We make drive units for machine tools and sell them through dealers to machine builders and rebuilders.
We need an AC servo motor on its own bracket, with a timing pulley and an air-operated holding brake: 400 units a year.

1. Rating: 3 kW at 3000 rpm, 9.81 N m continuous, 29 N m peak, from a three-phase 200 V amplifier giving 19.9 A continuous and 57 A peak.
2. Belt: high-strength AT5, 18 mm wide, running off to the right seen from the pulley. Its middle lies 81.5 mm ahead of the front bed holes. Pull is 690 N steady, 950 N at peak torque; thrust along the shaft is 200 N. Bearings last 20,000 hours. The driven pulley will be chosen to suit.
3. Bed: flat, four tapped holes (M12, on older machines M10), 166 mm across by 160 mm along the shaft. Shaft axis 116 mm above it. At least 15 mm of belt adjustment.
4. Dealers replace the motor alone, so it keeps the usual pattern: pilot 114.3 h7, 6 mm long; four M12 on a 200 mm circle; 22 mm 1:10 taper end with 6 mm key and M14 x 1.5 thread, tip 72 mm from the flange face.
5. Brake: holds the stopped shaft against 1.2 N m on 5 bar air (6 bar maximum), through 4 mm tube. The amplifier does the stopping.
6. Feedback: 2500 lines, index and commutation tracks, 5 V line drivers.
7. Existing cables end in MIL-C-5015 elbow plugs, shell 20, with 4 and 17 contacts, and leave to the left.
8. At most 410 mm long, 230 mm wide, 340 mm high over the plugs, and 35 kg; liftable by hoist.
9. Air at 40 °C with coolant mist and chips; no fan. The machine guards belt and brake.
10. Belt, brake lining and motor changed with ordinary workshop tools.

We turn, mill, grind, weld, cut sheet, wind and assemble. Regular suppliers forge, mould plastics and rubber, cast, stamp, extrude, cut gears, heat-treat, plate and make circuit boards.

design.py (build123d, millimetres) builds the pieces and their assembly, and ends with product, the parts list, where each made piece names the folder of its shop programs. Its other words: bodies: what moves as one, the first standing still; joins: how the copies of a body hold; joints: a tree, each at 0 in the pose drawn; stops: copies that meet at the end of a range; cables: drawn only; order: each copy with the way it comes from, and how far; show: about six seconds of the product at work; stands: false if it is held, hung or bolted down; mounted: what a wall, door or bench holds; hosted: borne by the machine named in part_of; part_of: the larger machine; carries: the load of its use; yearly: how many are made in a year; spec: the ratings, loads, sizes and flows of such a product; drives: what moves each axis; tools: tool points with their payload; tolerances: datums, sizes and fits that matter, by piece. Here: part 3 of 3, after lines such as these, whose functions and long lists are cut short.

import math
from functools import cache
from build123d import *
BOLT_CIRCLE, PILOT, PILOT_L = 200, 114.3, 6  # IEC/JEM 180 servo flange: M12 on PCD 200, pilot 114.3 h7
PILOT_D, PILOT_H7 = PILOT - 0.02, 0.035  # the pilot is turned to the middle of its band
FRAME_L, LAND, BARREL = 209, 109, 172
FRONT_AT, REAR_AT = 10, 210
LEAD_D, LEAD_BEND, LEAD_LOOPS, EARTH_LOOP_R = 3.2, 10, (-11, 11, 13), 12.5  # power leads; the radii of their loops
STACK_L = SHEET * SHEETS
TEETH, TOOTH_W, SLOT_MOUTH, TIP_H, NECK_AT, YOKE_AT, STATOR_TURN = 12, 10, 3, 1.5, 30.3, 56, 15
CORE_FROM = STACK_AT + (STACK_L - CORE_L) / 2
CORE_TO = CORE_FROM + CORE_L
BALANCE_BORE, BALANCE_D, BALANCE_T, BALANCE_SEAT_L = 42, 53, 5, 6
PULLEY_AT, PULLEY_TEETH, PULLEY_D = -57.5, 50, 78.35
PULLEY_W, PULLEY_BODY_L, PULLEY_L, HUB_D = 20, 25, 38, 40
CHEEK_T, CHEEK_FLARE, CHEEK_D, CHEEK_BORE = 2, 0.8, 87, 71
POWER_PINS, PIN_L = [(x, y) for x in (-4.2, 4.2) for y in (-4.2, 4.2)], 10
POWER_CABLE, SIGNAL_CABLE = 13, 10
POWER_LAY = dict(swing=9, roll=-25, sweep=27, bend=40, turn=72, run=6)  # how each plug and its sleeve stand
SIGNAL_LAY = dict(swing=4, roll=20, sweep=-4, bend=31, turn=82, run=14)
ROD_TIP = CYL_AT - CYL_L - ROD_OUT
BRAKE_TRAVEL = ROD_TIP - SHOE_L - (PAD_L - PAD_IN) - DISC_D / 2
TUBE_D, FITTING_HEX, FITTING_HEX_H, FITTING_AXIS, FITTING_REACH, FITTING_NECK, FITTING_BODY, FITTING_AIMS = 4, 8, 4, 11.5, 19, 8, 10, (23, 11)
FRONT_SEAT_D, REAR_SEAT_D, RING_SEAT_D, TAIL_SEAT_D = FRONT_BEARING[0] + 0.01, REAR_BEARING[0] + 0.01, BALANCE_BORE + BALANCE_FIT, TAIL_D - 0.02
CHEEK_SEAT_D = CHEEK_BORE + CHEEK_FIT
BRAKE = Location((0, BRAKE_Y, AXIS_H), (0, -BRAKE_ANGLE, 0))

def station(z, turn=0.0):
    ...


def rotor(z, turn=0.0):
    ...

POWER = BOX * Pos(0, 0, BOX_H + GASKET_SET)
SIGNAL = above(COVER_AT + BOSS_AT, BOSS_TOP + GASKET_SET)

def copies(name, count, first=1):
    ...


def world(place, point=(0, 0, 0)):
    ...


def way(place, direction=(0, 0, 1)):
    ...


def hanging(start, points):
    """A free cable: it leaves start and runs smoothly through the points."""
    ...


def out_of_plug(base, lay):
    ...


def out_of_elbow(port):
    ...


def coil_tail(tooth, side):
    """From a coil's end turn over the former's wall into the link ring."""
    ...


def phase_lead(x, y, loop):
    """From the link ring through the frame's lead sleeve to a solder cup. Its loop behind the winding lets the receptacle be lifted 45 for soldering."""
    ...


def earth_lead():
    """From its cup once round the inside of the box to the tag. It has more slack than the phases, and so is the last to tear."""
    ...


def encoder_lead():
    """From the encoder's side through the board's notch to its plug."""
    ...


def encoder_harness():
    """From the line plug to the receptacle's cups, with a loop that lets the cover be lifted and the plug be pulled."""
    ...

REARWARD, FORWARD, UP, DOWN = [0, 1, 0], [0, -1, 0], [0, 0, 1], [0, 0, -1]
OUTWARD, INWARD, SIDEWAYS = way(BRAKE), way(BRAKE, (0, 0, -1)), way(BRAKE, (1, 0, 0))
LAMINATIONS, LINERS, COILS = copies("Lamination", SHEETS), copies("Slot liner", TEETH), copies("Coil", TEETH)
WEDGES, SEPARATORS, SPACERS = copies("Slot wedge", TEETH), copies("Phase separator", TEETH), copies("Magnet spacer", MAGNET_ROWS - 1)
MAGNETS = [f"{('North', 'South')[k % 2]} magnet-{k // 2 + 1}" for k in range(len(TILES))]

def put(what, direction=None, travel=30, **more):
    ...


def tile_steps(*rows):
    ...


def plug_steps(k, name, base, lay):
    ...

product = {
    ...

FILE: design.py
    "bodies": {
        "stator": ["Bracket-1"],
        "rotor": ["Shaft-1", "Bearing circlip-1", "Front bearing inner-1", "Rear bearing inner-1", *MAGNETS, *SPACERS, "Magnet band-1",
                  *copies("Balance ring", 2), "Key-1", "Pulley-1", *copies("Pulley flange", 2), "Brake disc-1", *copies("Lock washer", 4, 5), *copies("Disc screw", 4),
                  "Shaft washer-1", "Nut lock washer-1", "Shaft nut-1", "Encoder rotor-1", "Hub screw-1"],
        "piston": ["Cylinder rod-1", "Brake plunger-1", "Brake pad-1"],
    },
    "joins": [
        *[[a, b, "weld"] for a, b in zip(LAMINATIONS, LAMINATIONS[1:])],  # three laser seams along the stack
        *[[sheet, "Frame-1", "glue"] for sheet in LAMINATIONS],  # bonded in against the shoulder, with epoxy that is cured at 130 C
        ["Coil former-1", LAMINATIONS[0], "glue"], ["Coil former-2", LAMINATIONS[-1], "glue"],  # the impregnating varnish
        *[[paper, coil, "glue"] for papers in (LINERS, SEPARATORS) for paper, coil in zip(papers, COILS)],
        *[[wedge, paper, "glue"] for wedge, paper in zip(WEDGES, SEPARATORS)],
        *[[coil, "Coil former-2", "glue"] for coil in COILS],
        ["Link ring-1", "Coil former-2", "tie"],
        ["Lead sleeve-1", "Frame-1", "glue"],
        *[[ring, "Shaft-1", "press"] for ring in copies("Balance ring", 2)],  # they go on warm, against the core
        ["Front bearing inner-1", "Shaft-1", "press"], ["Rear bearing inner-1", "Shaft-1", "press"],
        *[[piece, "Shaft-1", "glue"] for piece in MAGNETS + SPACERS],
        *[["Magnet band-1", tile, "glue"] for tile in MAGNETS],
        ["Shaft seal-1", "Front shield-1", "press"],
        *[[cheek, "Pulley-1", "press"] for cheek in copies("Pulley flange", 2)],
        ["Line socket-1", "Encoder board-1", "solder"], ["Reader socket-1", "Encoder board-1", "solder"],
        ["Line plug-1", "Line socket-1", "press"], ["Reader plug-1", "Reader socket-1", "press"],  # the plugs' own latches hold them
        ["Rating plate-1", "Frame-1", "glue"], ["Serial strip-1", "Frame-1", "glue"], ["Heat sign-1", "Frame-1", "glue"],
        ["Brake pad-1", "Brake plunger-1", "glue"],
        ["Power sleeve-1", "Cable clamp-1", "clamp"], ["Encoder sleeve-1", "Cable clamp-2", "clamp"],
        *[[elbow, stud, "crimp"] for elbow, stud in zip(copies("Elbow body", 2), copies("Elbow stud", 2))],  # as sold, the body swivels on its stud
        ["Foot washer-1", "Bracket-1", "rests"],
    ],
    "joints": [
        {"name": "shaft", "type": "hinge", "on": "stator", "moves": "rotor", "at": world(station(FRONT_AT)), "axis": REARWARD},
        {"name": "brake", "type": "slide", "on": "stator", "moves": "piston", "at": world(BRAKE, (0, 0, ROD_TIP)), "axis": INWARD, "range": [0, BRAKE_TRAVEL]},
    ],
    "stops": [{"joint": "brake", "at": 0, "between": ["Cylinder rod-1", "Cylinder body-1"]}, {"joint": "brake", "at": BRAKE_TRAVEL, "between": ["Brake pad-1", "Brake disc-1"]}],
    "drives": [
        {"joint": "shaft", "by": ["Coil-1", "North magnet-1"], "rated": 9.81, "peak": 29, "speed": 18000, "brake": False},  # 3.08 kW at 3000 rpm, direct; 4000 rpm at most
        {"joint": "brake", "by": ["Cylinder body-1", "Cylinder rod-1"], "rated": 56, "peak": 68, "speed": 300},  # 12 bore at 5 and 6 bar; keeps the stopped shaft from drifting, with 1.5 N m, while the air is on
    ],
    "tools": [{"on": "Pulley-1", "at": world(rotor(PULLEY_AT + CHEEK_T + PULLEY_W / 2)), "payload_kg": 70}],
    "carries": [{"on": ["Pulley-1"], "newtons": 690, "way": [1, 0, 0]}],
    "stands": False, "mounted": ["Bracket-1", "Foot bolt-1"],
    # Supplies, all from the machine's cabinet:
    #   3 x 200 V, 19.9 A (57 A peak) from the servo amplifier: power cable 4 x 3.5 mm2, power plug, receptacle pins A, B, C, phase leads, link ring, coils (four in parallel a phase, star).
    #   The cabinet's breaker and the amplifier's overload model protect cable and winding.
    #   Earth: pin D, earth lead, tag and toothed washer on the frame's bare seat. The terminal box stands on bare metal; the receptacles are bonded by their screws.
    #   5 V, 0.25 A from the amplifier: encoder cable, encoder plug, receptacle, harness, line socket, board; from there to the encoder by its lead.
    #   A, B, Z, U, V, W return on the same cable from two RS-422 line drivers.
    #   Air, 5 bar, from a 5/2 valve: two 4 mm tubes; the upper one sets the brake, the lower one lifts it.
    #   The machine's stop button drops the amplifier's contactor, and the amplifier's dynamic brake shorts the winding and stops the shaft.
    #   The valve is wired through the amplifier's zero-speed contact, so that the pad is never set on a turning disc.
    "cables": [
        {"d": POWER_CABLE, "finish": "#3a352c plastic", "through": hanging(out_of_plug(POWER, POWER_LAY), [(-88, 266, 190), (-85, 289, 118), (-76, 313, 56), (-52, 324, 7)])},
        {"d": SIGNAL_CABLE, "finish": "black rubber", "through": hanging(out_of_plug(SIGNAL, SIGNAL_LAY), [(-84, 281, 160), (-80, 286, 115), (-68, 303, 58), (-40, 314, 6)])},
        {"d": TUBE_D, "finish": "#0f8fd0 plastic", "through": hanging(out_of_elbow(0), [(-82.5, -39, 176), (-84, -32, 143), (-91.5, -17, 97), (-109, 2, 52), (-137, 24, 26), (-167, 54, 13), (-198, 97, 3), (-231, 150, 2.5)])},
        {"d": TUBE_D, "finish": "#0f8fd0 plastic", "through": hanging(out_of_elbow(1), [(-65, -40, 184), (-60, -46, 165), (-43, -57, 142), (-16, -72, 120), (3, -93, 95), (10, -123, 61), (6, -160, 25), (-20, -215, 4), (-81, -285, 2.5)])},
        *[{"d": LEAD_D, "finish": colour, "through": phase_lead(*pin, loop)} for colour, pin, loop in zip(("red plastic", "white plastic", "black plastic"), POWER_PINS[1:], LEAD_LOOPS)],
        {"d": LEAD_D, "finish": "green plastic", "through": earth_lead()},
        *[{"d": 1.1, "finish": "copper", "through": coil_tail(tooth, side)} for tooth in range(TEETH) for side in (1, -1)],
        {"d": 2.5, "finish": "grey plastic", "through": encoder_lead()},
        {"d": 4, "finish": "grey plastic", "through": encoder_harness()},
    ],
    "order": [
        put("Bracket-1"),

        {"group": "motor", "steps": [
            put("Frame-1"),
            {"group": "wound stator", "steps": [
                put(LAMINATIONS[0]), *[put(sheet, REARWARD, 10) for sheet in LAMINATIONS[1:]],
                put("Coil former-1", FORWARD), put("Coil former-2", REARWARD), put(LINERS, REARWARD, STACK_L + 30),
                put(COILS, in_place="wound"), put(SEPARATORS, REARWARD, STACK_L + 40), put(WEDGES, REARWARD, STACK_L + 30), put("Link ring-1", in_place="tied")]},
            put("@wound stator", REARWARD, FRAME_L),
            {"group": "front end", "steps": [
                put("Front shield-1"), put("Frame O-ring-1", REARWARD, 15),
                {"group": "rotor", "steps": [
                    put("Shaft-1"), put("Balance ring-1", FORWARD, 150), put(SPACERS[0], REARWARD, 170), *tile_steps(0, 1), put(SPACERS[1], REARWARD, 130), *tile_steps(2),
                    put("Balance ring-2", REARWARD, 100), put("Magnet band-1", in_place="wound"),
                    put(["Front bearing inner-1", "Front bearing outer-1"], FORWARD, 110), put("Bearing circlip-1", FORWARD, 90),
                    put(["Rear bearing inner-1", "Rear bearing outer-1"], REARWARD, 60)]},
                put("@rotor", REARWARD, 110), put("Retainer-1", REARWARD, 245), put(copies("Lock washer", 4), REARWARD, 10), put(copies("Retainer screw", 4), REARWARD, 20)]},
            put("@front end", FORWARD, 260), put(copies("Shield screw", 4), FORWARD, 40), put("Shaft seal-1", FORWARD, 85),
            {"group": "rear end", "steps": [put("Rear shield-1"), put("Frame O-ring-2", FORWARD, 25), put("Cover O-ring-1", REARWARD, 15)]},
            put("Wave washer-1", REARWARD, 45), put("@rear end", REARWARD, 60), put(copies("Shield screw", 4, 5), REARWARD, 35),
            put(["Encoder case-1", "Encoder rotor-1"], REARWARD, 20), put(copies("Wing screw", 2), REARWARD, 15), put("Hub screw-1", REARWARD, 20), put(copies("Standoff", 3), REARWARD, 15),
            {"group": "board", "steps": [put("Encoder board-1"), put(["Line socket-1", "Reader socket-1"], REARWARD, 10)]},
            put("@board", REARWARD, 15), put(copies("Board screw", 3), REARWARD, 15), put(["Line plug-1", "Reader plug-1"], REARWARD, 15),
            put("Encoder cover-1", REARWARD, 50), put(copies("Cover screw", 4), REARWARD, 20),
            put("Lead sleeve-1", UP, 25), put("Earth tooth washer-1", UP, 15), put("Earth tag-1", UP, 15), put("Earth lock washer-1", UP, 15), put("Earth screw-1", UP, 20),
            {"group": "box", "steps": [put("Terminal box-1"), put("Box O-ring-1", DOWN, 10)]}, put("@box", UP, 15), put(copies("Gasket", 2), UP, 10),
            put(["Power receptacle-1", "Encoder receptacle-1"], UP, 20), put(copies("Box screw", 4) + copies("Receptacle screw", 4), UP, 40),
            put(copies("Eye bolt", 2), UP, 25), put(["Rating plate-1", "Serial strip-1", "Heat sign-1"], UP, 10)]},
        put("@motor", REARWARD, 320), put(copies("Motor screw", 4), REARWARD, 40),
        put("Key-1", way(rotor(0), (1, 0, 0)), 15),
        {"group": "pulley", "steps": [put("Pulley-1"), put("Pulley flange-1", FORWARD, 10), put("Pulley flange-2", REARWARD, 25), put("Brake disc-1", REARWARD, 25),
                                      put(copies("Lock washer", 4, 5), FORWARD, 20), put(copies("Disc screw", 4), FORWARD, 40)]},
        put("@pulley", FORWARD, 60), put("Shaft washer-1", FORWARD, 25), put("Nut lock washer-1", FORWARD, 25), put("Shaft nut-1", FORWARD, 25),
        {"group": "air brake", "steps": [
            put("Cylinder mount-1"), put(["Cylinder body-1", "Cylinder rod-1"], INWARD, 35), put("Brake plunger-1", INWARD, 15), put("Brake pad-1", INWARD, 10),
            put("Plunger guide-1", INWARD, 40), put(copies("Cylinder screw", 4), INWARD, 45),
            put(["Elbow stud-1", "Elbow body-1"], FORWARD, 20), put(["Elbow stud-2", "Elbow body-2"], FORWARD, 20)]},
        put("@air brake", OUTWARD, 80), put(copies("Mount washer", 2), SIDEWAYS, 10), put(copies("Lock washer", 2, 9), SIDEWAYS, 10), put(copies("Mount screw", 2), SIDEWAYS, 25),
        *plug_steps(1, "Power", POWER, POWER_LAY), *plug_steps(2, "Encoder", SIGNAL, SIGNAL_LAY),
        put("Foot washer-1", path=[[0, 0, 5], [-40, 0, 0]]), put("Foot bolt-1", path=[[0, 0, 20], [-40, 0, 0]]),
    ],
    "show": [{"move": {"shaft": 720}, "seconds": 2}, {"move": {"brake": BRAKE_TRAVEL}, "seconds": 0.7}, {"move": {"brake": 0}, "seconds": 0.7},
             {"move": {"shaft": 0}, "seconds": 2}, {"move": {"brake": BRAKE_TRAVEL}, "seconds": 0.6}],
    "tolerances": {
        "Front shield": {"features": [{"at": [PILOT_D / 2, 0, -PILOT_L / 2], "size": [round(limit - PILOT_D, 3) for limit in (PILOT - PILOT_H7, PILOT)]}]},
        # Balance rings and pulley flanges are held by their fits alone.
        "Shaft": {"features": [{"at": [RING_SEAT_D / 2, 0, z], "size": "js6"} for z in (CORE_FROM - BALANCE_T / 2, CORE_TO + BALANCE_T / 2)]},
        "Balance ring": {"features": [{"at": [0, 0, BALANCE_T / 2], "size": "H7"}]},
        "Pulley": {"features": [{"at": [CHEEK_SEAT_D / 2, 0, z], "size": "js7"} for z in (CHEEK_T / 2, PULLEY_W + 1.5 * CHEEK_T)]},
        "Pulley flange": {"features": [{"at": [0, 0, CHEEK_T / 2], "size": "H7"}]},
    },
    # Mass: the motor's 24 kg, and an estimate of 6.5 kg for bracket, pulley, disc, brake and plugs.
    "spec": {"grams": 30500, "volts": 200, "watts": 3080, "mates": [["Front shield-1", "PCD 200"]],
             "loads": [{"joint": "shaft", "newton_metres": 29}, {"on": "Pulley-1", "newtons": 200, "way": FORWARD}, {"on": "Pulley-1", "newtons": 950, "way": [1, 0, 0]},  # the belt at peak torque, with its tension
                       {"in": "Cylinder body-1", "bar": 6}]},
}
